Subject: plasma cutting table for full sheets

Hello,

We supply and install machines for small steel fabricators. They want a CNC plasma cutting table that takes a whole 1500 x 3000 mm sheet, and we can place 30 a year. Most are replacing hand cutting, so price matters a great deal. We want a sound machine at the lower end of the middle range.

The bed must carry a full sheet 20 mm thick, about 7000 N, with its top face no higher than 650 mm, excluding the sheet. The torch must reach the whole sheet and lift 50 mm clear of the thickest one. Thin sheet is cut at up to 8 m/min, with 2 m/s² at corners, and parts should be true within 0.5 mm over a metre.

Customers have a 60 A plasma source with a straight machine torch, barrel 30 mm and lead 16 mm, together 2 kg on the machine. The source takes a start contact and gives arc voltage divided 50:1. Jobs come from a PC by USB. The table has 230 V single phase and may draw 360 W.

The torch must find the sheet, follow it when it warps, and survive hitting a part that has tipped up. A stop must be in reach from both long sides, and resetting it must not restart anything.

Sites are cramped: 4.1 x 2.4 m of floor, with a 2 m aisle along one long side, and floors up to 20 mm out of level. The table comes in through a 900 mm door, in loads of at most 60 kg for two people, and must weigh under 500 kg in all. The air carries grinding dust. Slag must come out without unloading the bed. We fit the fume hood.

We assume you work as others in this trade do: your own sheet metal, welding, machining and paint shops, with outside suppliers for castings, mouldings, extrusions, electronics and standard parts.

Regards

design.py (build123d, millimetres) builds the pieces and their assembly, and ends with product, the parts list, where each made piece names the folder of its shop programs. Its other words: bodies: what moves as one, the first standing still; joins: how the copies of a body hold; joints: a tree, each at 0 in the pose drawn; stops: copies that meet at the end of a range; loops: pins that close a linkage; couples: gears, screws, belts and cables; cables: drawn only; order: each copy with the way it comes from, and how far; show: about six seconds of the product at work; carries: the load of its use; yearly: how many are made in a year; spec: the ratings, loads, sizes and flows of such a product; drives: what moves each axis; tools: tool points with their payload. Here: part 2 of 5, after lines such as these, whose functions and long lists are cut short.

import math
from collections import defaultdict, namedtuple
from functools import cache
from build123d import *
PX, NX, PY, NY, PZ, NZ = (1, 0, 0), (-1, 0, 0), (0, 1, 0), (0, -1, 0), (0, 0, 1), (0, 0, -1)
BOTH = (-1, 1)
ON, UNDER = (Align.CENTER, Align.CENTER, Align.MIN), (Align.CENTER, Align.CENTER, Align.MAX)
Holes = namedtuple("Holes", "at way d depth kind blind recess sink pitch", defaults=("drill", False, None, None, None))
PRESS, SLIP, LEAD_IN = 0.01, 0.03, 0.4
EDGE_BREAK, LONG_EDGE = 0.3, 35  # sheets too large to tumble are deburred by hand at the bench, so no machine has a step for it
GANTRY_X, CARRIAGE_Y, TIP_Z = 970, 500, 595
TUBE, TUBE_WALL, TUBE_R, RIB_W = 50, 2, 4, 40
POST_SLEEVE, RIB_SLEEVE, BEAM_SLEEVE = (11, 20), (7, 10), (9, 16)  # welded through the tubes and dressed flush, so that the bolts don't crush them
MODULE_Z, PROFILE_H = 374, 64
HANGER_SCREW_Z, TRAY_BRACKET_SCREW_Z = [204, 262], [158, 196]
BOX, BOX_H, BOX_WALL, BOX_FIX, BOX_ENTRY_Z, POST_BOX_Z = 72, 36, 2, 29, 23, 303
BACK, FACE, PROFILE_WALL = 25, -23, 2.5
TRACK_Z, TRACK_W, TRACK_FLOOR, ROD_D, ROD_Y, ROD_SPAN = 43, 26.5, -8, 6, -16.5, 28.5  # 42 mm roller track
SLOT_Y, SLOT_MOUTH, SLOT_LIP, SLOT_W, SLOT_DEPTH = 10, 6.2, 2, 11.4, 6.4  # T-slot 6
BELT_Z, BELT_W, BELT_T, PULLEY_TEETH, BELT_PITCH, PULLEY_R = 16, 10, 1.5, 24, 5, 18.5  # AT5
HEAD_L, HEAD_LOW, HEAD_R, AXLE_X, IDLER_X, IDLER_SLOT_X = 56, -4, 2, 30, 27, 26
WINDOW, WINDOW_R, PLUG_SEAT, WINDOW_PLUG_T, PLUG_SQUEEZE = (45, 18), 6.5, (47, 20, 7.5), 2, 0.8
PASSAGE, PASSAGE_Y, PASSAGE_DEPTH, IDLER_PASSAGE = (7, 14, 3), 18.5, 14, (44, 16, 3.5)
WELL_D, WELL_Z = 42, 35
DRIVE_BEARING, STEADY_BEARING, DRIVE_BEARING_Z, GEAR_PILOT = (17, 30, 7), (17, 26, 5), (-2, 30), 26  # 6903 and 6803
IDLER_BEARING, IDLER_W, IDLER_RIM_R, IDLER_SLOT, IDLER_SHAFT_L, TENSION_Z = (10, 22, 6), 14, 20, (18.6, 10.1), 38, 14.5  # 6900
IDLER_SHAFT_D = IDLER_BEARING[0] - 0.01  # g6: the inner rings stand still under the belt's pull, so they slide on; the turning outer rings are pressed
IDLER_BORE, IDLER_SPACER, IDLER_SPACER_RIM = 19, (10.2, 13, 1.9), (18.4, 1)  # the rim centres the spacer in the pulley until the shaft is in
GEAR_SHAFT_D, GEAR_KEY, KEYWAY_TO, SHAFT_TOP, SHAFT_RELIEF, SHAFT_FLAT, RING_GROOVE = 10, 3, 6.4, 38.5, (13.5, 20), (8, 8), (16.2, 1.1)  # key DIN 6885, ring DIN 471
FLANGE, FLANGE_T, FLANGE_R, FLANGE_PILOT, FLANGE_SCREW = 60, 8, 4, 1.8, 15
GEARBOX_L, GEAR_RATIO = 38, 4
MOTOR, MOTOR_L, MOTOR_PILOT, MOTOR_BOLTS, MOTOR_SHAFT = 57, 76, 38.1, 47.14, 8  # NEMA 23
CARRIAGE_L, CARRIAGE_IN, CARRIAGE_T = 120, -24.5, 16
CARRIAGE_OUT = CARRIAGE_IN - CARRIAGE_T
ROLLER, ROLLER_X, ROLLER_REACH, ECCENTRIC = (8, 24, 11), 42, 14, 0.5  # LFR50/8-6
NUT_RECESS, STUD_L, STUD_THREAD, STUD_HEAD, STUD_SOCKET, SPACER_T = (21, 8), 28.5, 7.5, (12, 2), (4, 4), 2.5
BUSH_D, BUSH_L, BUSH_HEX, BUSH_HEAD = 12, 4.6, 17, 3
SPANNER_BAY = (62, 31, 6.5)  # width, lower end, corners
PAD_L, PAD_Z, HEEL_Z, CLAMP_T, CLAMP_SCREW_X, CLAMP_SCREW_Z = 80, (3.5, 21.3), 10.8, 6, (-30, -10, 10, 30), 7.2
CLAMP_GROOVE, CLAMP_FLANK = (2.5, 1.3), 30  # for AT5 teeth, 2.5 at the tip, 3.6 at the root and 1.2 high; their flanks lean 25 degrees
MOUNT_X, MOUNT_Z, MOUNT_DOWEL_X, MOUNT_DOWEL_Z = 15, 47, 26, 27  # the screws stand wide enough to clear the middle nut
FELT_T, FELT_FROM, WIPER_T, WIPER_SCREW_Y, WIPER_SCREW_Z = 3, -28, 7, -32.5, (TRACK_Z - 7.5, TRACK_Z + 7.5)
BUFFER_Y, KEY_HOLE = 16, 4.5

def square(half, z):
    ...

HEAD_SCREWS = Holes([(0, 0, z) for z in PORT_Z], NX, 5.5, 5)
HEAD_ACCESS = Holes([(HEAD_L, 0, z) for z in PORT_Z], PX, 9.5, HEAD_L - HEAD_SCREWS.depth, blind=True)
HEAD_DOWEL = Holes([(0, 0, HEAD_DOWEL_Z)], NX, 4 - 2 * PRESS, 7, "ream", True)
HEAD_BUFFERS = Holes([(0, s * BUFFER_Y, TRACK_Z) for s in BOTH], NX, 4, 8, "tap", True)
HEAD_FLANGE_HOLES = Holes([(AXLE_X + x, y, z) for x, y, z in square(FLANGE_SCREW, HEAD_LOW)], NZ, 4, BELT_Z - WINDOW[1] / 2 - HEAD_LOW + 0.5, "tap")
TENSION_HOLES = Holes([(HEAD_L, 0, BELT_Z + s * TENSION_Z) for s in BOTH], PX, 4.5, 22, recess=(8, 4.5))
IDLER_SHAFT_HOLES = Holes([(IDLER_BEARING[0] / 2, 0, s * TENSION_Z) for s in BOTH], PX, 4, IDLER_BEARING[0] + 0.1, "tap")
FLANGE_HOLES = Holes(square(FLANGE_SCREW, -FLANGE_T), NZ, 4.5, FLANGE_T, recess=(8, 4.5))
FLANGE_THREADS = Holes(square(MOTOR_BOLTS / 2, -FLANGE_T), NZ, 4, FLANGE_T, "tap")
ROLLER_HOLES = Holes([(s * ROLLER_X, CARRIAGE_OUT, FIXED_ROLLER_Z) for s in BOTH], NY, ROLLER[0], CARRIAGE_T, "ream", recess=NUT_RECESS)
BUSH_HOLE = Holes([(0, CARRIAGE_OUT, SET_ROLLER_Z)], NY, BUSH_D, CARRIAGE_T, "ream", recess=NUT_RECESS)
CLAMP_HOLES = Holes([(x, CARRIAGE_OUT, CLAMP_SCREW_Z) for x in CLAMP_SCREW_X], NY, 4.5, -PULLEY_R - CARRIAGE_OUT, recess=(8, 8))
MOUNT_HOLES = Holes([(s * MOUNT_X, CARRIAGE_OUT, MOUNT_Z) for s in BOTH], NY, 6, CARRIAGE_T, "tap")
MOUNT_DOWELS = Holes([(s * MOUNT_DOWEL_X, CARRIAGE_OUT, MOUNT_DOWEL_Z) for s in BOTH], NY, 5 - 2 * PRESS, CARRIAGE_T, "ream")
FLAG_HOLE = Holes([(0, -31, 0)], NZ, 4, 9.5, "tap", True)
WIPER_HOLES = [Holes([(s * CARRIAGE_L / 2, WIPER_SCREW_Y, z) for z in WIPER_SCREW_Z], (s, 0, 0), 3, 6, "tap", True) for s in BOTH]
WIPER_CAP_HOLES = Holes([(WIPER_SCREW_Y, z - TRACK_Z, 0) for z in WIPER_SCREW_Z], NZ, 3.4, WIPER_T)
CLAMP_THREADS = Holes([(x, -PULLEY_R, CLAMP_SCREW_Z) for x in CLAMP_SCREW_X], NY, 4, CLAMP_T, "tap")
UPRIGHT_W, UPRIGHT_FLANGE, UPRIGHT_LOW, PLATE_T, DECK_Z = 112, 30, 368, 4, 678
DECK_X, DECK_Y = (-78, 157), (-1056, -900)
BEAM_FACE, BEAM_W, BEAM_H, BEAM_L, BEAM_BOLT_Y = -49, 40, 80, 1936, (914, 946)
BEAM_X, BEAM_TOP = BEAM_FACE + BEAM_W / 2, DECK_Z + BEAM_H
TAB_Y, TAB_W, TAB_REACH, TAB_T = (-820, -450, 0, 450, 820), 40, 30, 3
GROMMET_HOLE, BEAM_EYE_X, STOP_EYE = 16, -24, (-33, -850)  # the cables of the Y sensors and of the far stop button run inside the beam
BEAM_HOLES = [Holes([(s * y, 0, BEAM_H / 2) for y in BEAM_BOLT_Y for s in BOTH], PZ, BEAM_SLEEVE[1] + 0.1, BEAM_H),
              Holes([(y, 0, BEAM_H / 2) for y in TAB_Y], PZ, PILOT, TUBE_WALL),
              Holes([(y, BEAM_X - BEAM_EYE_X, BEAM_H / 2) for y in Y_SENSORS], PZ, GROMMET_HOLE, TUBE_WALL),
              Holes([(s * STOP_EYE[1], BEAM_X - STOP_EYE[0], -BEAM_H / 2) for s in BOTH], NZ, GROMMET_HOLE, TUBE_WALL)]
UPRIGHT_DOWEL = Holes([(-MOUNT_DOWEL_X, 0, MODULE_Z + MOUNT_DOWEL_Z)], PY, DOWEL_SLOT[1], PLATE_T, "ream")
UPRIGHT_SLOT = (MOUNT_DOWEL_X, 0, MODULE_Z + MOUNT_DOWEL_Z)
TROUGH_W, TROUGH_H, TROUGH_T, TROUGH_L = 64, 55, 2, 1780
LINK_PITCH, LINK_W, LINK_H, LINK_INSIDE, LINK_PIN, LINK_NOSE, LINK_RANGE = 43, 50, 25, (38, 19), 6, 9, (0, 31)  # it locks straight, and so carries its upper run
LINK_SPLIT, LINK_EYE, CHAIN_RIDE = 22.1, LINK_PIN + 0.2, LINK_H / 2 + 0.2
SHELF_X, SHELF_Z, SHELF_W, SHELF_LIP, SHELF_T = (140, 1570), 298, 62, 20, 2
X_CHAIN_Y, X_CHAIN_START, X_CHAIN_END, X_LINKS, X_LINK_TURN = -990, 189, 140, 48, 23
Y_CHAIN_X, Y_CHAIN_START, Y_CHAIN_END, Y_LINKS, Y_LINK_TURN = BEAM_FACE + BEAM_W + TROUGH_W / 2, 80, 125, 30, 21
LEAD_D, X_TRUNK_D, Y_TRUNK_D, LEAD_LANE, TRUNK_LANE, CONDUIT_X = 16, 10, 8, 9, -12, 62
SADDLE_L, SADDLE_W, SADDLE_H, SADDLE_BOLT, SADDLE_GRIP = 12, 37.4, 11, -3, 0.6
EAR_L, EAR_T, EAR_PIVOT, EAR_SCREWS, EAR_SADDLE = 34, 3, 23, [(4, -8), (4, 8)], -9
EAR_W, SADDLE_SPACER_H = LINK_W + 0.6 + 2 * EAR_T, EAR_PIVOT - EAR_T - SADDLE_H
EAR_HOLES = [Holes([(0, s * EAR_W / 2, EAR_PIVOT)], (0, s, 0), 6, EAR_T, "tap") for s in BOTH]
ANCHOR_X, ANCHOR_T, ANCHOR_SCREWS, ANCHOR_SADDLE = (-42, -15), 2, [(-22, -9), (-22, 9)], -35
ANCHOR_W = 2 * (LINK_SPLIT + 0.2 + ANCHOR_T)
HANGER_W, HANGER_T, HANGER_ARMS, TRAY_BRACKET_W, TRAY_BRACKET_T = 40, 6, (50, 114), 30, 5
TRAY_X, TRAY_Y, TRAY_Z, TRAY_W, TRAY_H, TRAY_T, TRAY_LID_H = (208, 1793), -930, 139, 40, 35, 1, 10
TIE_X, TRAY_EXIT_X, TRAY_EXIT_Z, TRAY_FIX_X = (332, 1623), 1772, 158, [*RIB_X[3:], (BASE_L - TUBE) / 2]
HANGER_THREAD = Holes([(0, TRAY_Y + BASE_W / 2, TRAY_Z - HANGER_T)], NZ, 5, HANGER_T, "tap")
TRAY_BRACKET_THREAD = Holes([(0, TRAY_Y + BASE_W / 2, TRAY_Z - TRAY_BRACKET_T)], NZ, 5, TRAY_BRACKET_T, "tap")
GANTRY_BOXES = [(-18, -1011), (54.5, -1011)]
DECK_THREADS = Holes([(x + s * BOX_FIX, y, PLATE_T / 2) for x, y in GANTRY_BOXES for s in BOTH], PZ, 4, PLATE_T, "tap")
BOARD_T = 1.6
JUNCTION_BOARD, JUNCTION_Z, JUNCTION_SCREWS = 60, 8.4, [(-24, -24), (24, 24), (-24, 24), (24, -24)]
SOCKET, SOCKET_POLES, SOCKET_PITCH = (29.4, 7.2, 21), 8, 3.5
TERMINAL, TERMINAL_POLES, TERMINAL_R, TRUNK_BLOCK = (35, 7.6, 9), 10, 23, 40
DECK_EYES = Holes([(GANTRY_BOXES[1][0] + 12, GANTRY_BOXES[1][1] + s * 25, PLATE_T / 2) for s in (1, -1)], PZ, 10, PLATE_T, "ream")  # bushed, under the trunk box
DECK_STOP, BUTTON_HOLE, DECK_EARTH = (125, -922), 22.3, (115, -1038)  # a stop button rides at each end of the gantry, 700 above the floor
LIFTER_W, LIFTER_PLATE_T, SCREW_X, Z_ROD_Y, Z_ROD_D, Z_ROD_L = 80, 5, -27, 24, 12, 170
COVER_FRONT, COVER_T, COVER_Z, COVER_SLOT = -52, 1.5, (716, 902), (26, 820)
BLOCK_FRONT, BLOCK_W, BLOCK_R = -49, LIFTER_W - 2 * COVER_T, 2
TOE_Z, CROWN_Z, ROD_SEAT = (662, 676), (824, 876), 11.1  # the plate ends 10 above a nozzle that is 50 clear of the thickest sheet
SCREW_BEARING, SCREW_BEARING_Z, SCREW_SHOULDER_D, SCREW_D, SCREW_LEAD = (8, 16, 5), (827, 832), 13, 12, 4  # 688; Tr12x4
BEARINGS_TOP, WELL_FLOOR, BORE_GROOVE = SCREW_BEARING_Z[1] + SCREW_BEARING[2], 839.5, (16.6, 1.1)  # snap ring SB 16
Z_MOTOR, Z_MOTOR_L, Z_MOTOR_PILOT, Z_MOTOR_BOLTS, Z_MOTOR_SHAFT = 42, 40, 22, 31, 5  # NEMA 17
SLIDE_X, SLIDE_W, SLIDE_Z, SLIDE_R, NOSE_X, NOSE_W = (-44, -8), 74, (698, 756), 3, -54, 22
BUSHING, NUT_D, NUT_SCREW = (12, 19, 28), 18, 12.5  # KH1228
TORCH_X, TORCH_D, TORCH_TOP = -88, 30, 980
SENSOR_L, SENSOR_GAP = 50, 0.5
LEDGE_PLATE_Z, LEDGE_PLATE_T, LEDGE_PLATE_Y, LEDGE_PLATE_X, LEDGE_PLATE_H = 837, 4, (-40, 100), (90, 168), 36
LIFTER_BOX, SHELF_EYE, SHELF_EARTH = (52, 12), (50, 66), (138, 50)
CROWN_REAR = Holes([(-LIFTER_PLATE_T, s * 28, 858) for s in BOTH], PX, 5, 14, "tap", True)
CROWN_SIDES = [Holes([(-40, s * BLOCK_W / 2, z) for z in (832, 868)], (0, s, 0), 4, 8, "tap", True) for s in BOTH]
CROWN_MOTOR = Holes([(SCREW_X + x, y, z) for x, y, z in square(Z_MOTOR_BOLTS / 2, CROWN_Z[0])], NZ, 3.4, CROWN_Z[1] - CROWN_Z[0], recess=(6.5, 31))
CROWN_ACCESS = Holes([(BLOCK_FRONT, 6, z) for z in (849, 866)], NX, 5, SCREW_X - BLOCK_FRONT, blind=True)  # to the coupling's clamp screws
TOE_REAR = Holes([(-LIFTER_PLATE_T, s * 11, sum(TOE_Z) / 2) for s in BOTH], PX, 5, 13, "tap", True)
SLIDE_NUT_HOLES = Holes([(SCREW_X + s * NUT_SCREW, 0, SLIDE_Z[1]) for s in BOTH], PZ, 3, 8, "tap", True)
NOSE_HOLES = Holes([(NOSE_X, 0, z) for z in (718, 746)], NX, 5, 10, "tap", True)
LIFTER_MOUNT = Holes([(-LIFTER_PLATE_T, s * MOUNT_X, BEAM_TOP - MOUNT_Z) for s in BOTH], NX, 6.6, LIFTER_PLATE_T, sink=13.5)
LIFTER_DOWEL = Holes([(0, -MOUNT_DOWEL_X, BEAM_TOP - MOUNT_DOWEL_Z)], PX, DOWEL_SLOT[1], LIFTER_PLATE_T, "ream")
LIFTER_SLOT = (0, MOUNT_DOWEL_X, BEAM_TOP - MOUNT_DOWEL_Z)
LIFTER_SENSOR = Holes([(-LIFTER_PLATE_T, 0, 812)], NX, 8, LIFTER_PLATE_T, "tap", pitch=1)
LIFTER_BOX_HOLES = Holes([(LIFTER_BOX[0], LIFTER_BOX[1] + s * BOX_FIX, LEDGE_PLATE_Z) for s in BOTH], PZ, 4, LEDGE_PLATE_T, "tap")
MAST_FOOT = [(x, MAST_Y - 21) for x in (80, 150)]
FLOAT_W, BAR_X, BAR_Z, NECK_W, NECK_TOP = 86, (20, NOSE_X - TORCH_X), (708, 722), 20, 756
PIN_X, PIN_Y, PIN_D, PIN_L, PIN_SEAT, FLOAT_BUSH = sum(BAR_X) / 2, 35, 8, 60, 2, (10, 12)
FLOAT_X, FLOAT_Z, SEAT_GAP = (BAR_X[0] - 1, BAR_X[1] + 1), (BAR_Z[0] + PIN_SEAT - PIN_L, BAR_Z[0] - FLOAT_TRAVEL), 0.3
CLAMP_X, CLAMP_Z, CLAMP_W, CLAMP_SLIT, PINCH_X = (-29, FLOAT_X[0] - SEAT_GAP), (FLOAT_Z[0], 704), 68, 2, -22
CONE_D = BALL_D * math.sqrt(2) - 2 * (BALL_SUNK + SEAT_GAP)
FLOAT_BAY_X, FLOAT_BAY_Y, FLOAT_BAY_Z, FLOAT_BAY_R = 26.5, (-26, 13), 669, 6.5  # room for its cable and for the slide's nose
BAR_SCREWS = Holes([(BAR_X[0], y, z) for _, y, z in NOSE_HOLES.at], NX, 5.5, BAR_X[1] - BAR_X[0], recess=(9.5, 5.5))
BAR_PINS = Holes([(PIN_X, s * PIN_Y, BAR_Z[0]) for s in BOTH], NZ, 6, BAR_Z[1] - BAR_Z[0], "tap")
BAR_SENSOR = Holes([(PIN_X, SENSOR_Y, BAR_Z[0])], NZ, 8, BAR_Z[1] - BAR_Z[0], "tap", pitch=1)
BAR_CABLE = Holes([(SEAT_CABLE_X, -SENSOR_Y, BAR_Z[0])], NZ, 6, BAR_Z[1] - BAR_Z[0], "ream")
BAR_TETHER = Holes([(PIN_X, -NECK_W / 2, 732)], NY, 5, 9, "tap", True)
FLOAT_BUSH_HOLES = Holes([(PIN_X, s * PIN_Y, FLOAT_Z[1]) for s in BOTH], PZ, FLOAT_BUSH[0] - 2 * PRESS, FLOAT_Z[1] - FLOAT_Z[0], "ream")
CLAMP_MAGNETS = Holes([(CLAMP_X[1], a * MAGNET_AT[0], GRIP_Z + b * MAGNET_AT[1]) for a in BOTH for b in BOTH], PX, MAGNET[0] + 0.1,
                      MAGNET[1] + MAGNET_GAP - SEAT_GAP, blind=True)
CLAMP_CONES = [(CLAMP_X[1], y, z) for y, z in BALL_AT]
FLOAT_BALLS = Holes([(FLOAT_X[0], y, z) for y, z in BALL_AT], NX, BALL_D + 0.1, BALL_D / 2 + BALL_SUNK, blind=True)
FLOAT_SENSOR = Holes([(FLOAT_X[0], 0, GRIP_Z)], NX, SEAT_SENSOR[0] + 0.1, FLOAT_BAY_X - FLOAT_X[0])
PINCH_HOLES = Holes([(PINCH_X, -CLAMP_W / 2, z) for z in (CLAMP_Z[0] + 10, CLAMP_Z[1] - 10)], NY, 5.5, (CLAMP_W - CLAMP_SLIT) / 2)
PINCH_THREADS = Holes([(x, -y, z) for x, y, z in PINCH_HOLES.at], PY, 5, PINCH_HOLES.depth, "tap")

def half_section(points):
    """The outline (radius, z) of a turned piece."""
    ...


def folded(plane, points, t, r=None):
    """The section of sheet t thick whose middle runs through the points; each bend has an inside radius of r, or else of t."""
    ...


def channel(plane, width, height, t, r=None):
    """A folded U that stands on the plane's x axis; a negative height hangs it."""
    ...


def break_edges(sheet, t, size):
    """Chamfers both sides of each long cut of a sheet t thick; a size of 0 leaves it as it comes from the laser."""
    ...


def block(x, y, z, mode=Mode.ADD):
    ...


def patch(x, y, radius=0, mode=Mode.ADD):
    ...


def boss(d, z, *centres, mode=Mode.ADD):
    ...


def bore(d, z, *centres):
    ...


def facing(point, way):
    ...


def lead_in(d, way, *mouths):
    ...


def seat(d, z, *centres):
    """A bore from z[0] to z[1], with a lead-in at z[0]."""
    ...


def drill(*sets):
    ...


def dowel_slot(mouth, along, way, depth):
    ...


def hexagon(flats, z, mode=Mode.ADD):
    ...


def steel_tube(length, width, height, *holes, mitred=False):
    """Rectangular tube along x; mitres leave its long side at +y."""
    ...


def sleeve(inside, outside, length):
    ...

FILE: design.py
def head_block(passage, places):
    """What both heads share: the pulley's window with a seat for each plug, the belt's passages and the well over the pulley."""
    with BuildPart() as head:
        with BuildSketch(Plane.XY.offset(HEAD_LOW)):
            patch((0, HEAD_L), (-BACK, BACK), HEAD_R)
        extrude(amount=PROFILE_H - HEAD_LOW)
        with BuildSketch(Plane.XZ):
            with Locations((AXLE_X, BELT_Z)):
                RectangleRounded(*WINDOW, WINDOW_R)
        extrude(amount=BACK, both=True, mode=Mode.SUBTRACT)
        with BuildSketch(*[Plane.XZ.offset(s * BACK) for s in BOTH]):
            with Locations((AXLE_X, BELT_Z)):
                RectangleRounded(*PLUG_SEAT)
        extrude(amount=WINDOW_PLUG_T, both=True, mode=Mode.SUBTRACT)
        with BuildSketch(Plane.YZ):
            with Locations(*[(y, BELT_Z) for y in places]):
                RectangleRounded(*passage)
        extrude(amount=PASSAGE_DEPTH, mode=Mode.SUBTRACT)
        seat(WELL_D, (PROFILE_H, WELL_Z), (AXLE_X, 0))
        drill(HEAD_SCREWS, HEAD_ACCESS, HEAD_DOWEL, HEAD_BUFFERS)
    return head.part


@cache
def make_drive_head():
    with BuildPart() as head:
        add(head_block(PASSAGE, (-PASSAGE_Y, PASSAGE_Y)))
        seat(DRIVE_BEARING[1] - PRESS, (HEAD_LOW, DRIVE_BEARING_Z[0] + DRIVE_BEARING[2]), (AXLE_X, 0))
        seat(STEADY_BEARING[1] - PRESS, (WELL_Z, HEAD_LOW), (AXLE_X, 0))
        drill(HEAD_FLANGE_HOLES)
    return head.part


@cache
def make_idler_head():
    with BuildPart() as head:
        add(head_block(IDLER_PASSAGE, (0,)))
        with BuildSketch(Plane.XY.offset(HEAD_LOW)):  # the idler moves 8.5, which takes up 17 of belt
            with Locations((IDLER_SLOT_X, 0)):
                SlotOverall(*IDLER_SLOT)
        extrude(amount=WELL_Z - HEAD_LOW, mode=Mode.SUBTRACT)
        drill(TENSION_HOLES)
    return head.part


@cache
def make_head_cap():  # without its ribs
    with BuildPart() as cap:
        boss(WELL_D + 4, (0, 2))
        boss(WELL_D + 0.04, (-4, 0))
        bore(WELL_D - 3, (-4, 0.5))
    return cap.part


@cache
def make_window_plug():
    with BuildPart() as plug:
        with BuildSketch():
            RectangleRounded(*PLUG_SEAT)
            offset(amount=PLUG_SQUEEZE / 2)
        extrude(amount=WINDOW_PLUG_T)
    return plug.part


@cache
def make_drive_shaft():
    r, groove, top = (DRIVE_BEARING[0] + PRESS) / 2, RING_GROOVE[0] / 2, WELL_Z + RING_GROOVE[1]
    with BuildPart() as shaft:
        revolve(half_section([(0, HEAD_LOW), (10, HEAD_LOW), (10, DRIVE_BEARING_Z[0]), (r, DRIVE_BEARING_Z[0]), (r, WELL_Z), (groove, WELL_Z),
                              (groove, top), (r, top), (r, SHAFT_TOP - 0.5), (r - 0.5, SHAFT_TOP), (0, SHAFT_TOP)]))
        seat(GEAR_SHAFT_D, (HEAD_LOW, SHAFT_TOP))
        bore(SHAFT_RELIEF[0], (SHAFT_RELIEF[1], SHAFT_TOP))
        block((0, KEYWAY_TO), (-GEAR_KEY / 2, GEAR_KEY / 2), (HEAD_LOW, SHAFT_RELIEF[1]), Mode.SUBTRACT)
        for s in BOTH:  # flats for the pulley's set screws
            block((-r, r), (s * SHAFT_FLAT[0], s * 10), (BELT_Z - SHAFT_FLAT[1] / 2, BELT_Z + SHAFT_FLAT[1] / 2), Mode.SUBTRACT)
    return shaft.part


@cache
def make_shaft_ring():
    with BuildPart() as ring:
        boss(20.8, (0, 1))
        Hole(RING_GROOVE[0] / 2)
        block((0, 12), (-1, 1), (0, 1), Mode.SUBTRACT)
    return ring.part


@cache
def make_drive_pulley():
    with BuildPart() as pulley:
        with BuildSketch():
            Circle(PULLEY_R)
            with PolarLocations(PULLEY_R - 0.4, PULLEY_TEETH):
                Trapezoid(4.2, 1.6, 65, rotation=90, mode=Mode.SUBTRACT)
        extrude(amount=BELT_W / 2 + 0.5, both=True)
        for s in BOTH:
            boss(41, (s * (BELT_W / 2 + 0.5), s * (BELT_W / 2 + 1.5)))
        Hole((DRIVE_BEARING[0] + PRESS + SLIP) / 2)
        Cylinder(2.5, 42, rotation=(90, 0, 0), mode=Mode.SUBTRACT)
    return pulley.part


@cache
def make_idler_pulley():
    edge, rim = IDLER_W / 2, BELT_W / 2 + 0.5
    with BuildPart() as pulley:
        revolve(half_section([(IDLER_BORE / 2, -edge), (IDLER_RIM_R, -edge), (IDLER_RIM_R, -rim), (PULLEY_R, -rim),
                              (PULLEY_R, rim), (IDLER_RIM_R, rim), (IDLER_RIM_R, edge), (IDLER_BORE / 2, edge)]))
        for s in BOTH:
            seat(IDLER_BEARING[1] - PRESS, (s * edge, s * (edge - IDLER_BEARING[2])))
    return pulley.part


@cache
def make_idler_shaft():
    with BuildPart() as shaft:
        Cylinder(IDLER_SHAFT_D / 2, IDLER_SHAFT_L)
        chamfer(shaft.edges().filter_by(GeomType.CIRCLE), 0.5)
        with BuildSketch(Plane.XZ):  # grooves for DIN 6799 size 8
            for s in BOTH:
                patch((4, 6), (s * IDLER_W / 2, s * (IDLER_W / 2 + 1.05)))
        revolve(mode=Mode.SUBTRACT)
        drill(IDLER_SHAFT_HOLES)
    return shaft.part


@cache
def make_idler_spacer():  # between the inner rings of the idler's bearings
    inside, outside, length = IDLER_SPACER
    with BuildPart() as spacer:
        Cylinder(outside / 2, length)
        Cylinder(IDLER_SPACER_RIM[0] / 2, IDLER_SPACER_RIM[1])
        Hole(inside / 2)
    return spacer.part


@cache
def make_idler_clip():
    with BuildPart() as clip:
        boss(16, (0, 1))
        Hole(4)
        block((0, 8), (-3.4, 3.4), (0, 1), Mode.SUBTRACT)
    return clip.part


@cache
def make_belt(length):  # an open length whose ends meet under the clamp, drawn closed and without its teeth
    with BuildPart() as belt:
        with BuildSketch():
            SlotCenterToCenter(length + AXLE_X + IDLER_X, 2 * (PULLEY_R + BELT_T))
            SlotCenterToCenter(length + AXLE_X + IDLER_X, 2 * PULLEY_R, mode=Mode.SUBTRACT)
        extrude(amount=BELT_W / 2, both=True)
    return belt.part


@cache
def make_gearbox_flange():
    with BuildPart() as flange:
        with BuildSketch():
            RectangleRounded(FLANGE, FLANGE, FLANGE_R)
        extrude(amount=-FLANGE_T)
        boss(DRIVE_BEARING[1] - PRESS - SLIP, (0, FLANGE_PILOT))
        chamfer(flange.edges().sort_by(Axis.Z)[-1], LEAD_IN)
        seat(GEAR_PILOT, (-FLANGE_T, FLANGE_PILOT))
        drill(FLANGE_HOLES, FLANGE_THREADS)
    return flange.part


@cache
def make_gearbox_case():  # NEMA 23 at the motor; the output side differs from make to make
    with BuildPart() as case:
        with BuildSketch():
            RectangleRounded(FLANGE, FLANGE, FLANGE_R)
        extrude(amount=-GEARBOX_L)
        boss(GEAR_PILOT - SLIP, (0, 2))
        bore(MOTOR_PILOT + 0.05, (-GEARBOX_L, -GEARBOX_L + 2))
        bore(20.1, (-GEARBOX_L, -20))
        bore(46, (-21, -5))
        bore(12.1, (-5, 2))
        bore(4.5, (-GEARBOX_L, 0), *FLANGE_THREADS.at)
        for s in BOTH:  # windows that reach the hub's clamp screws
            block((9, FLANGE / 2), (s * 3, s * 17), (-32, -24), Mode.SUBTRACT)
    return case.part


@cache
def make_gearbox_sun():
    with BuildPart() as sun:
        boss(20, (-GEARBOX_L + 2.5, -21))
        boss(24, (-20.9, -19.5))
        boss(14, (-21, -11))
        bore(MOTOR_SHAFT, (-GEARBOX_L, -16))
    return sun.part


@cache
def make_gearbox_carrier():
    with BuildPart() as carrier:
        boss(42, (-10.9, -5.1))
        with Locations((0, 0, -10.9)):
            with PolarLocations(14.1, 3):
                Cylinder(7, 8, align=UNDER)
        boss(12, (-6, 3))
        boss(GEAR_SHAFT_D - SLIP, (3, 28))
        block((0, KEYWAY_TO - 0.2), (SLIP - GEAR_KEY / 2, GEAR_KEY / 2 - SLIP), (9, 27))
    return carrier.part


def motor_slice(size, corner, z):
    with BuildSketch(Plane.XY.offset(z[0])) as outline:
        Rectangle(size, size)
        if size == MOTOR and corner > 5:  # relieved for the mounting screws
            with GridLocations(size, size, 2, 2):
                RectangleRounded(2 * corner, 2 * corner, 4, mode=Mode.SUBTRACT)
        else:
            chamfer(outline.vertices(), corner)
    extrude(outline.sketch, z[1] - z[0])


@cache
def make_motor_stator():
    with BuildPart() as stator:
        motor_slice(MOTOR, 3, (-5, 0))
        motor_slice(MOTOR, 9.5, (14 - MOTOR_L, -5))
        boss(MOTOR_PILOT, (0, 1.6))
        bore(4.5, (-5, 0), *FLANGE_THREADS.at)
        bore(MOTOR_SHAFT + 0.1, (-10, 2))
        bore(35.4, (14 - MOTOR_L, -10))
    return stator.part


@cache
def make_motor_end_bell():
    with BuildPart() as bell:
        motor_slice(MOTOR, 9.5, (-MOTOR_L, 14 - MOTOR_L))
        bore(MOTOR_SHAFT + 0.1, (4 - MOTOR_L, 14 - MOTOR_L))
        block((MOTOR / 2 - 6, MOTOR / 2), (-8, 8), (4 - MOTOR_L, 12 - MOTOR_L), Mode.SUBTRACT)  # socket
    return bell.part


@cache
def make_motor_rotor():
    with BuildPart() as rotor:
        boss(MOTOR_SHAFT, (5 - MOTOR_L, 21))
        boss(35, (14.1 - MOTOR_L, -10.1))
    return rotor.part


@cache
def make_motor_plug():
    with BuildPart() as plug:
        block((-6, 0), (-8, 8), (-4, 4))
        block((0, 11), (-9, 9), (-5, 16))
    return plug.part


def spanner_bay():
    width, low, corner = SPANNER_BAY
    with BuildSketch() as bay:
        patch((-width / 2, width / 2), (low, PROFILE_H + corner + 1), corner)
    return bay.sketch


@cache
def make_carriage():
    with BuildPart() as carriage:
        with BuildSketch(Plane.XZ.offset(-CARRIAGE_IN)):
            patch((-CARRIAGE_L / 2, CARRIAGE_L / 2), (0, PROFILE_H), 2)
        extrude(amount=CARRIAGE_T)
        block((-PAD_L / 2, PAD_L / 2), (CARRIAGE_IN, -PULLEY_R - BELT_T), PAD_Z)  # the belt's back lies on this pad
        block((-PAD_L / 2, PAD_L / 2), (CARRIAGE_IN, -PULLEY_R), (PAD_Z[0], HEEL_Z))
        extrude(Plane.XZ.offset(-CARRIAGE_IN) * spanner_bay(), BUSH_HEAD, dir=NY, mode=Mode.SUBTRACT)
        drill(ROLLER_HOLES, BUSH_HOLE, CLAMP_HOLES, MOUNT_HOLES, MOUNT_DOWELS, FLAG_HOLE, *WIPER_HOLES)
    return carriage.part


@cache
def make_belt_clamp():
    floor, depth = CLAMP_GROOVE
    with BuildPart() as clamp:
        block((-PAD_L / 2, PAD_L / 2), (-PULLEY_R, CLAMP_T - PULLEY_R), PAD_Z)
        with BuildSketch(Plane.XZ.offset(PULLEY_R)):  # eight grooves for each end of the belt
            with Locations((0, BELT_Z + BELT_W / 2)):
                with GridLocations(BELT_PITCH, 0, PAD_L // BELT_PITCH, 1):
                    SlotCenterToCenter(2 * BELT_W, floor + 2 * depth * math.tan(math.radians(CLAMP_FLANK)), rotation=90)
        extrude(amount=-depth, taper=CLAMP_FLANK, mode=Mode.SUBTRACT)
        drill(CLAMP_THREADS)
    return clamp.part


@cache
def make_roller():
    with BuildPart() as roller:
        Cylinder(ROLLER[1] / 2, ROLLER[2])
        Torus(ROLLER_REACH, ROD_D / 2, mode=Mode.SUBTRACT)
        Hole(6.55)
        bore(16.1, (-3.05, 3.05))
    return roller.part


@cache
def make_roller_race():
    with BuildPart() as race:
        Cylinder(6.5, ROLLER[2])
        Cylinder(8, 6)
        Hole(ROLLER[0] / 2)
    return race.part


@cache
def make_roller_stud():
    with BuildPart() as stud:
        boss(STUD_HEAD[0], (-STUD_HEAD[1], 0))
        boss(ROLLER[0] - SLIP, (0, STUD_L - STUD_THREAD))
        boss(ROLLER[0], (STUD_L - STUD_THREAD, STUD_L))
        chamfer(stud.edges().sort_by(Axis.Z)[-1], 0.8)
        hexagon(STUD_SOCKET[0], (STUD_L - STUD_SOCKET[1], STUD_L), Mode.SUBTRACT)  # a key holds it while its nut is tightened
    return stud.part


@cache
def make_roller_spacer():
    with BuildPart() as spacer:
        boss(16, (0, SPACER_T - 1))
        boss(STUD_HEAD[0], (0, SPACER_T))
        Hole(4.1)
    return spacer.part


@cache
def make_eccentric_bush():
    with BuildPart() as bush:
        boss(BUSH_D - SLIP, (-BUSH_L, 0))
        chamfer(bush.edges().sort_by(Axis.Z)[0], LEAD_IN)
        hexagon(BUSH_HEX, (0, BUSH_HEAD))
        bore(ROLLER[0], (-BUSH_L, BUSH_HEAD), (ECCENTRIC, 0))
    return bush.part


def wiper_outline(start, round_rod):
    with BuildSketch() as outline:
        patch((start, TRACK_FLOOR - 1), (0.7 - TRACK_W / 2, TRACK_W / 2 - 0.7), 1)
        with Locations(*[(ROD_Y, s * ROD_SPAN / 2) for s in BOTH]):
            Circle(ROD_D / 2 + round_rod, mode=Mode.SUBTRACT)
    return outline.sketch


@cache
def make_wiper_felt():
    with BuildPart() as felt:
        extrude(wiper_outline(FELT_FROM, -0.3), FELT_T)
    return felt.part


@cache
def make_wiper_cap():
    with BuildPart() as cap:
        extrude(wiper_outline(CARRIAGE_OUT + 0.5, 0.8), WIPER_T)
        block((FELT_FROM, 0), (-TRACK_W, TRACK_W), (0, FELT_T), Mode.SUBTRACT)
        drill(WIPER_CAP_HOLES)
    return cap.part


@cache
def make_buffer():
    with BuildPart() as buffer:
        Cone(5, 4, 8, align=ON)
        boss(4, (-6, 0))
    return buffer.part


@cache
def make_wire_saddle():
    with BuildPart() as saddle:
        Box(18, 12, 1.5, align=ON)
        with BuildSketch(Plane.YZ):
            patch((-5, 5), (0, 15), 1)
            patch((-3.8, 3.8), (1.5, 13.7), 1, Mode.SUBTRACT)
        extrude(amount=2.5, both=True)
    return saddle.part


@cache
def make_axis_sensor():
    with BuildPart() as sensor:
        with BuildSketch():
            patch((-6, 6), (-36, 7), 1.5)
            Circle(2.75, mode=Mode.SUBTRACT)
        extrude(amount=7)
    return sensor.part


# ======== Gantry

@cache
def make_upright(edge_break=EDGE_BREAK):
    with BuildPart() as upright:
        extrude(channel(Plane.XY.offset(UPRIGHT_LOW), UPRIGHT_W, -UPRIGHT_FLANGE, PLATE_T), DECK_Z - PLATE_T - UPRIGHT_LOW, dir=PZ)
        chamfer(upright.edges().filter_by(Axis.X).group_by(Axis.Z)[0].group_by(Axis.Y)[0], 10)
        drill(Holes([(s * MOUNT_X, 0, MODULE_Z + MOUNT_Z) for s in BOTH], PY, 6.6, PLATE_T), UPRIGHT_DOWEL)
        dowel_slot(UPRIGHT_SLOT, PX, PY, PLATE_T)
        drill(Holes([(x, 0, MODULE_Z + CLAMP_SCREW_Z) for x in CLAMP_SCREW_X], PY, KEY_HOLE, PLATE_T))  # to the belt clamp's screws
        break_edges(upright, PLATE_T, edge_break)
    return upright.part


def make_far_top_plate():
    with BuildPart() as plate:
        with BuildSketch():
            patch(DECK_X, DECK_Y, 6)
            with Locations(*[(BEAM_X, -y) for y in BEAM_BOLT_Y]):
                SlotOverall(15, 9, rotation=90, mode=Mode.SUBTRACT)  # the gantry's span is set in these
            with Locations(DECK_STOP):
                Circle(BUTTON_HOLE / 2, mode=Mode.SUBTRACT)
        extrude(amount=PLATE_T / 2, both=True)
    return plate.part


def make_top_plate():
    with BuildPart() as plate:
        add(make_far_top_plate())
        drill(DECK_THREADS, DECK_EYES)
        bore(5.5, (-PLATE_T, PLATE_T), *[(X_CHAIN_END + x, X_CHAIN_Y + y) for x, y in [*EAR_SCREWS, (EAR_SADDLE, SADDLE_BOLT)]])
    return plate.part


def make_beam():
    return steel_tube(BEAM_L, BEAM_W, BEAM_H, *BEAM_HOLES)


@cache
def make_beam_sleeve():
    return sleeve(*BEAM_SLEEVE, BEAM_H)


@cache
def make_beam_plug():  # without its ribs
    with BuildPart() as plug:
        with BuildSketch():
            RectangleRounded(BEAM_W, BEAM_H, TUBE_R)
        extrude(amount=3)
        with BuildSketch():
            RectangleRounded(BEAM_W - 2 * TUBE_WALL, BEAM_H - 2 * TUBE_WALL, TUBE_R - TUBE_WALL)
            Rectangle(BEAM_W - 8, BEAM_H - 8, mode=Mode.SUBTRACT)
        extrude(amount=-12)
    return plug.part


def make_beam_cable_plug():
    with BuildPart() as plug:
        add(make_beam_plug())
        bore(9, (0, 3), (GANTRY_BOXES[0][0] - BEAM_X, BOX_ENTRY_Z - BEAM_H / 2))
    return plug.part


@cache
def make_beam_tab():
    with BuildPart() as tab:
        with BuildSketch():
            patch((-TAB_REACH, BEAM_W - 6), (-TAB_W / 2, TAB_W / 2), 4)
            with Locations((SLOT_Y - BACK, 0), (BEAM_W / 2, 0)):
                Circle(2.75, mode=Mode.SUBTRACT)
        extrude(amount=TAB_T)
    return tab.part


@cache
def make_beam_seat():
    with BuildPart() as tab:
        with BuildSketch() as outline:
            patch((-TAB_REACH, 0), (-TAB_W / 2, TAB_W / 2))
            fillet(outline.vertices().group_by(Axis.X)[0], 4)
            with Locations((SLOT_Y - BACK, 0)):
                Circle(2.75, mode=Mode.SUBTRACT)
        extrude(amount=TAB_T)
    return tab.part


def make_chain_trough(edge_break=EDGE_BREAK):
    with BuildPart() as trough:
        extrude(channel(Plane.YZ, TROUGH_W, TROUGH_H, TROUGH_T), TROUGH_L / 2, both=True)
        bore(5.5, (0, TROUGH_T), *[(Y_CHAIN_START + x, y) for x, y in [*ANCHOR_SCREWS, (ANCHOR_SADDLE, -SADDLE_BOLT)]])
        break_edges(trough, TROUGH_T, edge_break)
    return trough.part


# ======== Drag chains, cable tray and junction boxes

def link_cheek(nose, hollow):
    """One layer of a link's side: a round nose at one pivot, a hollow at the other, and shoulders that stop the bend."""
    straight, bent = (LINK_H / 2 * math.tan(math.radians(a / 2)) for a in LINK_RANGE)
    with BuildSketch() as cheek:
        Polygon((straight, -LINK_H / 2), (LINK_PITCH - straight, -LINK_H / 2), (LINK_PITCH - 0.05, 0), (LINK_PITCH - bent, LINK_H / 2),
                (bent, LINK_H / 2), (0.05, 0), align=None)
        with Locations((nose, 0)):
            Circle(LINK_NOSE)
        with Locations((hollow, 0)):
            Circle(LINK_NOSE + 0.3, mode=Mode.SUBTRACT)
    return cheek.sketch


@cache
def make_chain_link():
    with BuildPart() as link:
        extrude(Plane.XZ.offset(LINK_INSIDE[0] / 2) * link_cheek(0, LINK_PITCH), LINK_SPLIT - 0.1 - LINK_INSIDE[0] / 2, dir=NY)
        block((15, LINK_PITCH - 15), (-LINK_W / 2, -LINK_INSIDE[0] / 2), (-LINK_H / 2, LINK_H / 2))
        extrude(Plane.XZ.offset(LINK_W / 2) * link_cheek(LINK_PITCH, 0), LINK_W / 2 - LINK_SPLIT - 0.1, dir=PY)
        with Locations(facing((0, -LINK_INSIDE[0] / 2, 0), NY)):
            Cylinder(LINK_PIN / 2, 5.5, align=ON)
        drill(Holes([(LINK_PITCH, -LINK_W / 2, 0)], NY, LINK_EYE, 3))
        for s in BOTH:
            block((13, LINK_PITCH - 13), (-LINK_INSIDE[0] / 2, 0), (s * LINK_INSIDE[1] / 2, s * LINK_H / 2))
        mirror(about=Plane.XZ)
    return link.part


def chain_end_holes(screws, saddle, t):
    """Two screw holes, and a slot that takes the saddle's bolt either way round."""
    with BuildSketch() as holes:
        with Locations(*screws):
            Circle(2.75)
        with Locations((saddle, 0)):
            SlotCenterToCenter(2 * abs(SADDLE_BOLT), 5.5, rotation=90)
    extrude(holes.sketch, t, mode=Mode.SUBTRACT)


@cache
def make_chain_anchor():
    with BuildPart() as anchor:
        extrude(channel(Plane.YZ, ANCHOR_W, LINK_H + 5, ANCHOR_T), 50, both=True)
        with BuildSketch(Plane.XZ):
            patch(ANCHOR_X, (-5, LINK_H + 4), 4)
            with Locations((ANCHOR_X[1] / 2, CHAIN_RIDE)):
                SlotCenterToCenter(-ANCHOR_X[1], 13)
            with Locations((0, CHAIN_RIDE)):
                Circle((LINK_PIN + 0.3) / 2, mode=Mode.SUBTRACT)
        extrude(amount=ANCHOR_W, both=True, mode=Mode.INTERSECT)
        chain_end_holes(ANCHOR_SCREWS, ANCHOR_SADDLE, ANCHOR_T)
    return anchor.part


@cache
def make_chain_ear():
    with BuildPart() as ear:
        extrude(channel(Plane.YZ, EAR_W, 50, EAR_T), EAR_L, both=True)
        with BuildSketch(Plane.XZ):
            SlotCenterToCenter(2 * EAR_PIVOT, EAR_L, rotation=90)
        extrude(amount=EAR_W, both=True, mode=Mode.INTERSECT)
        chain_end_holes(EAR_SCREWS, EAR_SADDLE, EAR_T)
        drill(*EAR_HOLES)
    return ear.part


def saddle_bolt(height):
    return Holes([(0, SADDLE_BOLT, 0)], NZ, 5.5, height)


@cache
def make_cable_saddle(trunk_d):  # two of these grip the cables at each end of a chain
    with BuildPart() as saddle:
        with BuildSketch(Plane.YZ):
            patch((-SADDLE_W / 2, SADDLE_W / 2), (0, SADDLE_H))
            for lane, d in ((LEAD_LANE, LEAD_D), (TRUNK_LANE, trunk_d)):
                with Locations((lane, SADDLE_H)):
                    Circle((d - SADDLE_GRIP) / 2, mode=Mode.SUBTRACT)
        extrude(amount=SADDLE_L / 2, both=True)
        drill(saddle_bolt(SADDLE_H))
    return saddle.part


@cache
def make_saddle_spacer():
    with BuildPart() as spacer:
        Box(SADDLE_L, SADDLE_W, SADDLE_SPACER_H, align=ON)
        drill(saddle_bolt(SADDLE_SPACER_H))
    return spacer.part


@cache
def make_hanger():
    low, top = TRAY_Z - HANGER_T / 2, SHELF_Z - SHELF_T - HANGER_T / 2
    with BuildPart() as hanger:
        extrude(folded(Plane.YZ, [(-HANGER_ARMS[0], low), (-HANGER_T / 2, low), (-HANGER_T / 2, top), (-HANGER_ARMS[1], top)], HANGER_T), HANGER_W / 2, both=True)
        drill(Holes([(0, 0, z) for z in HANGER_SCREW_Z], PY, 5.5, HANGER_T), HANGER_THREAD)
    return hanger.part


def make_tray_bracket():
    t = TRAY_BRACKET_T
    with BuildPart() as bracket:
        angle = [(-HANGER_ARMS[0], TRAY_Z - t / 2), (-t / 2, TRAY_Z - t / 2), (-t / 2, TRAY_BRACKET_SCREW_Z[1] + 10)]
        extrude(folded(Plane.YZ, angle, t), TRAY_BRACKET_W / 2, both=True)
        drill(Holes([(0, 0, z) for z in TRAY_BRACKET_SCREW_Z], PY, 5.5, t), TRAY_BRACKET_THREAD)
    return bracket.part


def make_chain_shelf(edge_break=EDGE_BREAK):
    edge = (SHELF_T - SHELF_W) / 2
    with BuildPart() as shelf:
        zed = [(-edge, SHELF_LIP), (-edge, -SHELF_T / 2), (edge, -SHELF_T / 2), (edge, -SHELF_LIP)]  # the inner lip keeps the chain off the gearbox
        extrude(folded(Plane.YZ.offset(SHELF_X[0]), zed, SHELF_T), SHELF_X[1] - SHELF_X[0], dir=PX)
        bore(5.5, (-SHELF_T, 0), *[(X_CHAIN_START + x, y) for x, y in [*ANCHOR_SCREWS, (ANCHOR_SADDLE, SADDLE_BOLT)]])
        break_edges(shelf, SHELF_T, edge_break)
    return shelf.part


def make_cable_tray(edge_break=EDGE_BREAK):
    with BuildPart() as tray:
        extrude(channel(Plane.YZ.offset(TRAY_X[0]), TRAY_W, TRAY_H, TRAY_T), TRAY_X[1] - TRAY_X[0], dir=PX)
        bore(5.5, (0, TRAY_T), *[(x, 0) for x in TRAY_FIX_X])
        drill(Holes([(TRAY_EXIT_X, TRAY_W / 2, TRAY_EXIT_Z - TRAY_Z)], PY, GROMMET_HOLE, TRAY_T))
        break_edges(tray, TRAY_T, edge_break)
    return tray.part

def make_tray_lid(edge_break=EDGE_BREAK):
    with BuildPart() as lid:
        extrude(channel(Plane.YZ.offset(TRAY_X[0]), TRAY_W + 4 * TRAY_T, -TRAY_LID_H, TRAY_T), TRAY_X[1] - TRAY_X[0], dir=PX)
        break_edges(lid, TRAY_T, edge_break)
    return lid.part


@cache
def make_cable_tie():
    side, top = TRAY_W / 2 + 2 * TRAY_T, TRAY_H + TRAY_T
    with BuildPart() as tie:
        with BuildSketch(Plane.YZ):
            patch((side - 9, side - 1), (top, top + 7), 1)
            for grow, mode in ((1.2, Mode.ADD), (0, Mode.SUBTRACT)):
                patch((-side - grow, side + grow), (top - TRAY_LID_H - 2 - grow, top + grow), 2 + grow, mode)
                patch((-TRAY_W / 2 - grow, TRAY_W / 2 + grow), (-grow, top - 3), 2 + grow, mode)
        extrude(amount=3.8, both=True)
    return tie.part


@cache
def make_grommet(t):
    with BuildPart() as grommet:
        revolve(half_section([(6.2, -2), (GROMMET_HOLE / 2, -2), (9, 0), (GROMMET_HOLE / 2, 0), (GROMMET_HOLE / 2, t), (11, t), (11, t + 2), (6.2, t + 2)]))
    return grommet.part


def junction_box(entries, fixing):
    """entries: the way each faces, its place along that wall, its bore and the length of its nipple."""
    with BuildPart() as box:
        with BuildSketch():
            RectangleRounded(BOX, BOX, 7)
        extrude(amount=BOX_H)
        with BuildSketch(Plane.XY.offset(BOX_WALL)):
            RectangleRounded(BOX - 2 * BOX_WALL, BOX - 2 * BOX_WALL, 7 - BOX_WALL)
        extrude(amount=BOX_H, mode=Mode.SUBTRACT)
        boss(7, (0, JUNCTION_Z), *JUNCTION_SCREWS)
        bore(2.3, (BOX_WALL, JUNCTION_Z), *JUNCTION_SCREWS)
        bore(4.5, (0, BOX_WALL), *[Vector(fixing) * s * BOX_FIX for s in BOTH])
        for way, along, d, nipple in entries:
            with Locations(facing(Vector(way) * BOX / 2 + Vector(abs(way[1]) * along, abs(way[0]) * along, BOX_ENTRY_Z), way)):
                if nipple:
                    Cone(12, 8, nipple, align=ON)
                if d:
                    Hole(d / 2, max(nipple, BOX_WALL))
    return box.part


@cache
def make_post_box():
    return junction_box([(PX, 0, 8.5, 4), (NX, 0, 9, 10), (PY, 0, 6.5, 12), (NY, 0, 6.5, 12)], PX)


def make_y_motor_box():
    return junction_box([(PX, -10, 8.5, 0), (NX, 0, 6.5, 0), (PY, 0, 9, 0)], PX)


def make_trunk_box():
    x, y = GANTRY_BOXES[1]
    with BuildPart() as box:
        add(junction_box([(PX, X_CHAIN_Y + TRUNK_LANE - y, 10.5, 0), (NX, -10, 8.5, 0), (PY, -12, 8.5, 0)], PX))
        bore(7, (0, BOX_WALL), *[(a - x, b - y) for a, b, _ in DECK_EYES.at])
    return box.part


def make_lifter_box():
    return junction_box([(PX, 0, 8.5, 4), (PX, 15, 3, 0), (NY, -10, 6.5, 4), (NY, 12, 3, 0), (PY, SHELF_EYE[0] - LIFTER_BOX[0], 9, 4)], PY)


@cache
def make_board_socket():
    length, width, height = SOCKET
    with BuildPart() as socket:
        Box(length, width, 10, align=ON)
        Box(length - 1.4, width, height, align=ON)
        with Locations((0, 0, height)):
            with GridLocations(SOCKET_PITCH, 0, SOCKET_POLES, 1):
                Hole(1.3, 2)
    return socket.part


def wire_entries(way, reach, z):
    along = Vector(way).cross(Vector(PZ)) * SOCKET_PITCH
    return Holes([Vector(way) * reach + along * (k - (TERMINAL_POLES - 1) / 2) + (0, 0, z) for k in range(TERMINAL_POLES)], way, 2.6, 2)


@cache
def make_screw_terminal():
    with BuildPart() as terminal:
        Box(*TERMINAL, align=ON)
        drill(wire_entries(NY, TERMINAL[1] / 2, 3))
        with Locations((0, 0, TERMINAL[2])):  # its screws
            with GridLocations(SOCKET_PITCH, 0, TERMINAL_POLES, 1):
                Hole(1.3, 1)
    return terminal.part


def make_trunk_block():
    with BuildPart() as terminals:
        with BuildSketch():
            SlotCenterPoint((0, 0), JUNCTION_SCREWS[0], 9)
        extrude(amount=BOARD_T)
        Box(TRUNK_BLOCK, TRUNK_BLOCK, BOX_ENTRY_Z - X_TRUNK_D / 2 - JUNCTION_Z, align=ON)
        drill(*[wire_entries(way, TRUNK_BLOCK / 2, 5) for way in (PX, NX, PY, NY)])
    return terminals.part


@cache
def make_box_lid():  # it snaps on by a bead, and is drawn as a tight fit
    with BuildPart() as lid:
        with BuildSketch():
            RectangleRounded(BOX, BOX, 7)
        extrude(amount=3)
        fillet(lid.edges().group_by(Axis.Z)[-1], 2)
        with BuildSketch():
            RectangleRounded(BOX - 2 * BOX_WALL, BOX - 2 * BOX_WALL, 7 - BOX_WALL)
            RectangleRounded(BOX - 7, BOX - 7, 3.5, mode=Mode.SUBTRACT)
        extrude(amount=-5)
    return lid.part


# ======== Torch lifter

def make_lifter_plate():
    with BuildPart() as plate:
        with BuildSketch(Plane.YZ):
            patch((-LIFTER_W / 2, LIFTER_W / 2), (TOE_Z[0] - 2, COVER_Z[1]), 3)
            with Locations(*[(y, z) for _, y, z in CROWN_REAR.at + TOE_REAR.at]):
                Circle(2.75, mode=Mode.SUBTRACT)
            with Locations(*[(y, BEAM_TOP - CLAMP_SCREW_Z) for y in CLAMP_SCREW_X]):  # to the belt clamp's screws
                Circle(KEY_HOLE / 2, mode=Mode.SUBTRACT)
        extrude(amount=-LIFTER_PLATE_T)
        drill(LIFTER_MOUNT, LIFTER_DOWEL, LIFTER_SENSOR)
        dowel_slot(LIFTER_SLOT, PY, PX, LIFTER_PLATE_T)
    return plate.part


def make_lifter_top_block():
    with BuildPart() as crown:
        with BuildSketch(Plane.XY.offset(CROWN_Z[0])):
            patch((BLOCK_FRONT, -LIFTER_PLATE_T), (-BLOCK_W / 2, BLOCK_W / 2), BLOCK_R)
        extrude(amount=CROWN_Z[1] - CROWN_Z[0])
        bore(SCREW_SHOULDER_D, CROWN_Z, (SCREW_X, 0))
        seat(Z_MOTOR_PILOT, (CROWN_Z[1], WELL_FLOOR), (SCREW_X, 0))
        seat(SCREW_BEARING[1] - PRESS, (WELL_FLOOR, SCREW_BEARING_Z[0]), (SCREW_X, 0))
        bore(BORE_GROOVE[0], (BEARINGS_TOP, BEARINGS_TOP + BORE_GROOVE[1]), (SCREW_X, 0))
        seat(Z_ROD_D - PRESS, (CROWN_Z[0], CROWN_Z[0] + ROD_SEAT), *[(SCREW_X, s * Z_ROD_Y) for s in BOTH])
        drill(CROWN_MOTOR, CROWN_ACCESS, CROWN_REAR, *CROWN_SIDES)
    return crown.part


def make_lifter_bottom_block():
    with BuildPart() as toe:
        with BuildSketch(Plane.XY.offset(TOE_Z[0])):
            patch((SLIDE_X[0], -LIFTER_PLATE_T), (-BLOCK_W / 2, BLOCK_W / 2), BLOCK_R)
        extrude(amount=TOE_Z[1] - TOE_Z[0])
        seat(Z_ROD_D - PRESS, (TOE_Z[1], TOE_Z[1] - ROD_SEAT), *[(SCREW_X, s * Z_ROD_Y) for s in BOTH])
        drill(TOE_REAR)
    return toe.part


def make_lifter_slide():
    with BuildPart() as slide:
        with BuildSketch(Plane.XY.offset(SLIDE_Z[0])) as outline:
            patch(SLIDE_X, (-SLIDE_W / 2, SLIDE_W / 2), SLIDE_R)
            patch((NOSE_X, SCREW_X), (-NOSE_W / 2, NOSE_W / 2), 1)
            fillet([outline.vertices().sort_by_distance((SLIDE_X[0], s * NOSE_W / 2, 0))[0] for s in BOTH], 8.5)
        extrude(amount=SLIDE_Z[1] - SLIDE_Z[0])
        seat(NUT_D, SLIDE_Z[::-1], (SCREW_X, 0))
        for ends in (SLIDE_Z, SLIDE_Z[::-1]):
            seat(BUSHING[1] - PRESS, ends, *[(SCREW_X, s * Z_ROD_Y) for s in BOTH])
        drill(SLIDE_NUT_HOLES, NOSE_HOLES)
    return slide.part


@cache
def make_ball_bushing():
    return sleeve(BUSHING[0] + SLIP, *BUSHING[1:])


def make_lead_screw():  # its thread is drawn plain
    with BuildPart() as screw:
        boss(SCREW_D, (TOE_Z[1] + 20, CROWN_Z[0] - 1))
        boss(10, (CROWN_Z[0] - 1, SCREW_BEARING_Z[0]))
        boss(SCREW_BEARING[0] + PRESS / 2, (SCREW_BEARING_Z[0], CROWN_Z[0] + 20))
        boss(6, (CROWN_Z[0] + 20, CROWN_Z[0] + 32))
    return screw.part


def make_lead_nut():
    with BuildPart() as nut:
        with BuildSketch():
            SlotOverall(33, 20)
        extrude(amount=4)
        boss(NUT_D - 0.1, (-22, 0))
        Hole(SCREW_D / 2 + 0.05)
        bore(3.4, (0, 4), *[(s * NUT_SCREW, 0) for s in BOTH])
    return nut.part


def make_bore_ring():
    with BuildPart() as ring:
        boss(BORE_GROOVE[0], (0, 1))
        Hole(6.6)
        block((0, 10), (-1.5, 1.5), (0, 1), Mode.SUBTRACT)
    return ring.part


def make_screw_lock_nut():
    with BuildPart() as nut:
        boss(10.4, (0, 2.7))
        hexagon(12, (2.7, 7))
        Hole(4)
    return nut.part


def make_coupling():
    with BuildPart() as coupling:
        boss(19, (0, 25))
        bore(6, (0, 11))
        bore(Z_MOTOR_SHAFT, (11, 25))
        for k, z in enumerate((9, 11.2, 13.4, 15.6)):
            block((-10, 10), ((-1) ** k * 10, (-1) ** k * -5), (z - 0.3, z + 0.3), Mode.SUBTRACT)
    return coupling.part


def make_z_motor_stator():
    with BuildPart() as stator:
        motor_slice(Z_MOTOR, 4, (0, Z_MOTOR_L - 12))
        boss(Z_MOTOR_PILOT - 0.05, (-2, 0))
        bore(Z_MOTOR_SHAFT + 0.1, (-2, 7))
        bore(26.4, (7, Z_MOTOR_L - 12))
        bore(3, (0, 5), *square(Z_MOTOR_BOLTS / 2, 0))
    return stator.part


def make_z_motor_end_bell():
    with BuildPart() as bell:
        motor_slice(Z_MOTOR, 4, (Z_MOTOR_L - 12, Z_MOTOR_L))
        bore(Z_MOTOR_SHAFT + 0.1, (Z_MOTOR_L - 12, Z_MOTOR_L - 4))
        block((-7, 7), (-Z_MOTOR / 2, 5 - Z_MOTOR / 2), (Z_MOTOR_L - 9, Z_MOTOR_L - 3), Mode.SUBTRACT)  # socket
    return bell.part


def make_z_motor_plug():
    with BuildPart() as plug:
        block((-7, 7), (0, 5), (-3, 3))
        block((-8, 8), (-6, 0), (-4, 4))
    return plug.part


def make_z_motor_rotor():
    with BuildPart() as rotor:
        boss(Z_MOTOR_SHAFT, (-17, Z_MOTOR_L - 5))
        boss(26, (7.1, Z_MOTOR_L - 12.1))
    return rotor.part


def make_lifter_cover():
    side, front = (LIFTER_W - COVER_T) / 2, COVER_FRONT + COVER_T / 2
    with BuildPart() as cover:
        path = [(-LIFTER_PLATE_T - 0.5, -side), (front, -side), (front, side), (-LIFTER_PLATE_T - 0.5, side)]
        extrude(folded(Plane.XY.offset(COVER_Z[0]), path, COVER_T), COVER_Z[1] - COVER_Z[0], dir=PZ)
        with BuildSketch(Plane.YZ.offset(COVER_FRONT)):
            patch((-COVER_SLOT[0] / 2, COVER_SLOT[0] / 2), (COVER_Z[0] - 5, COVER_SLOT[1]), 3)
        extrude(amount=COVER_T, mode=Mode.SUBTRACT)
        drill(*[Holes([Vector(p) + Vector(h.way) * COVER_T for p in h.at], h.way, 4.5, COVER_T) for h in CROWN_SIDES])
    return cover.part


def make_float_base():
    with BuildPart() as base:
        with BuildSketch(Plane.YZ.offset(BAR_X[0])) as outline:
            patch((-FLOAT_W / 2, FLOAT_W / 2), BAR_Z, 1)
            patch((-NECK_W / 2, NECK_W / 2), (BAR_Z[0] + 1, NECK_TOP), 3)
            fillet([outline.vertices().sort_by_distance((s * NECK_W / 2, BAR_Z[1], 0))[0] for s in BOTH], 4.5)
        extrude(amount=BAR_X[1] - BAR_X[0])
        drill(BAR_SCREWS, BAR_PINS, BAR_SENSOR, BAR_CABLE, BAR_TETHER)
        seat(PIN_D, (BAR_Z[0], BAR_Z[0] + PIN_SEAT), *[(x, y) for x, y, _ in BAR_PINS.at])
    return base.part


def float_bay():
    with BuildSketch(Plane.YZ.offset(FLOAT_X[1])) as bay:
        patch(FLOAT_BAY_Y, (FLOAT_BAY_Z, FLOAT_Z[1] + FLOAT_BAY_R + 1), FLOAT_BAY_R)
    return bay.sketch


def make_float_block():
    with BuildPart() as float_block:
        with BuildSketch(Plane.XY.offset(FLOAT_Z[0])):
            patch(FLOAT_X, (-FLOAT_W / 2, FLOAT_W / 2), 2)
        extrude(amount=FLOAT_Z[1] - FLOAT_Z[0])
        extrude(float_bay(), FLOAT_X[1] - FLOAT_BAY_X, dir=NX, mode=Mode.SUBTRACT)
        drill(FLOAT_BUSH_HOLES, FLOAT_BALLS, FLOAT_SENSOR)
        for z, way in zip(FLOAT_Z, (NZ, PZ)):
            lead_in(FLOAT_BUSH_HOLES.d, way, *[(x, y, z) for x, y, _ in FLOAT_BUSH_HOLES.at])
    return float_block.part


@cache
def make_float_bush():
    return sleeve(PIN_D + 0.02, *FLOAT_BUSH)


def make_cable_bush(eye, wall=1):
    return sleeve(eye.d - 2 * wall, eye.d + 0.06, eye.depth)


@cache
def make_float_pin():  # shoulder screw ISO 7379
    with BuildPart() as pin:
        boss(6, (-11, 0))
        boss(PIN_D - SLIP, (0, PIN_L))
        boss(13, (PIN_L, PIN_L + 5.5))
        hexagon(4, (PIN_L + 2, PIN_L + 5.5), Mode.SUBTRACT)
    return pin.part


def make_torch_clamp():
    with BuildPart() as clamp:
        with BuildSketch(Plane.XY.offset(CLAMP_Z[0])):
            patch(CLAMP_X, (-CLAMP_W / 2, CLAMP_W / 2), 2)
            patch((-CLAMP_W, 0), (-CLAMP_SLIT / 2, CLAMP_SLIT / 2), mode=Mode.SUBTRACT)
        extrude(amount=CLAMP_Z[1] - CLAMP_Z[0])
        seat(TORCH_D, CLAMP_Z[::-1])
        drill(CLAMP_MAGNETS, PINCH_HOLES, PINCH_THREADS)
        with Locations(*[facing(p, PX) for p in CLAMP_CONES]):
            Cone(0, CONE_D / 2, CONE_D / 2, align=UNDER, mode=Mode.SUBTRACT)
    return clamp.part


def make_torch_body():
    top = TORCH_TOP - TIP_Z
    with BuildPart() as torch:
        revolve(half_section([(4, 36), (11, 36), (11, 46), (TORCH_D / 2, 46), (TORCH_D / 2, top - 90), (13, top - 86), (11, top), (2, top), (2, 44), (4, 44)]))
    return torch.part


def make_electrode():
    with BuildPart() as electrode:
        revolve(half_section([(0, 9), (2, 9), (4, 13), (4, 33), (5, 33), (5, 36), (4, 36), (4, 43), (2, 43), (2, 18), (0, 18)]))
        drill(Holes([(4, 0, 28)], PX, 2, 8))
    return electrode.part


def make_swirl_ring():
    with BuildPart() as ring:
        boss(16, (24, 36))
        bore(10.2, (24, 36))
    return ring.part


def make_nozzle():
    with BuildPart() as nozzle:
        revolve(half_section([(0.55, 3), (2.5, 3), (7, 12), (7, 21), (9, 21), (9, 24), (5, 24), (5, 12.5), (2.4, 7.5), (0.55, 6)]))
    return nozzle.part


def make_retaining_cap():
    with BuildPart() as cap:
        revolve(half_section([(7.1, 13), (9, 13), (9, 19), (11, 19), (13.5, 27), (13.5, 45.5), (11, 45.5), (11, 35), (9.1, 33), (9.1, 21), (7.1, 21)]))
    return cap.part


def make_shield():
    with BuildPart() as shield:
        revolve(half_section([(1.5, 0), (4, 0), (10.5, 11), (10.5, 19), (9, 19), (9, 11.5), (3, 1.5), (1.5, 1.5)]))
    return shield.part


def make_torch_plug():
    with BuildPart() as plug:
        revolve(half_section([(0, 0), (11, 0), (16, 50), (16, 70), (20, 70), (20, 90), (4, 90), (4, 104), (0, 104)]))
    return plug.part


@cache
def make_barrel_sensor():
    with BuildPart() as sensor:
        boss(8, (0, SENSOR_L - 4))
        boss(6, (0, SENSOR_L))
    return sensor.part


def make_lifter_shelf():
    t, (near, far), (narrow, wide) = LEDGE_PLATE_T, LEDGE_PLATE_Y, LEDGE_PLATE_X
    with BuildPart() as shelf:
        angle = [(t / 2, LEDGE_PLATE_Z + LEDGE_PLATE_H), (t / 2, LEDGE_PLATE_Z - t / 2), (narrow, LEDGE_PLATE_Z - t / 2)]
        extrude(folded(Plane.XZ.offset(-near), angle, t), far - near, dir=PY)
        with BuildSketch(Plane.XY.offset(LEDGE_PLATE_Z - t)):
            Polygon((narrow, near), (wide, far - 40), (wide, far), (narrow, far), align=None)
        extrude(amount=t)
        drill(Holes([(0, y, z) for _, y, z in CROWN_REAR.at], NX, 5.5, t), LIFTER_BOX_HOLES)
        bore(5.5, (LEDGE_PLATE_Z - t, LEDGE_PLATE_Z), *MAST_FOOT)
        bore(GROMMET_HOLE, (LEDGE_PLATE_Z - t, LEDGE_PLATE_Z), SHELF_EYE)
    return shelf.part
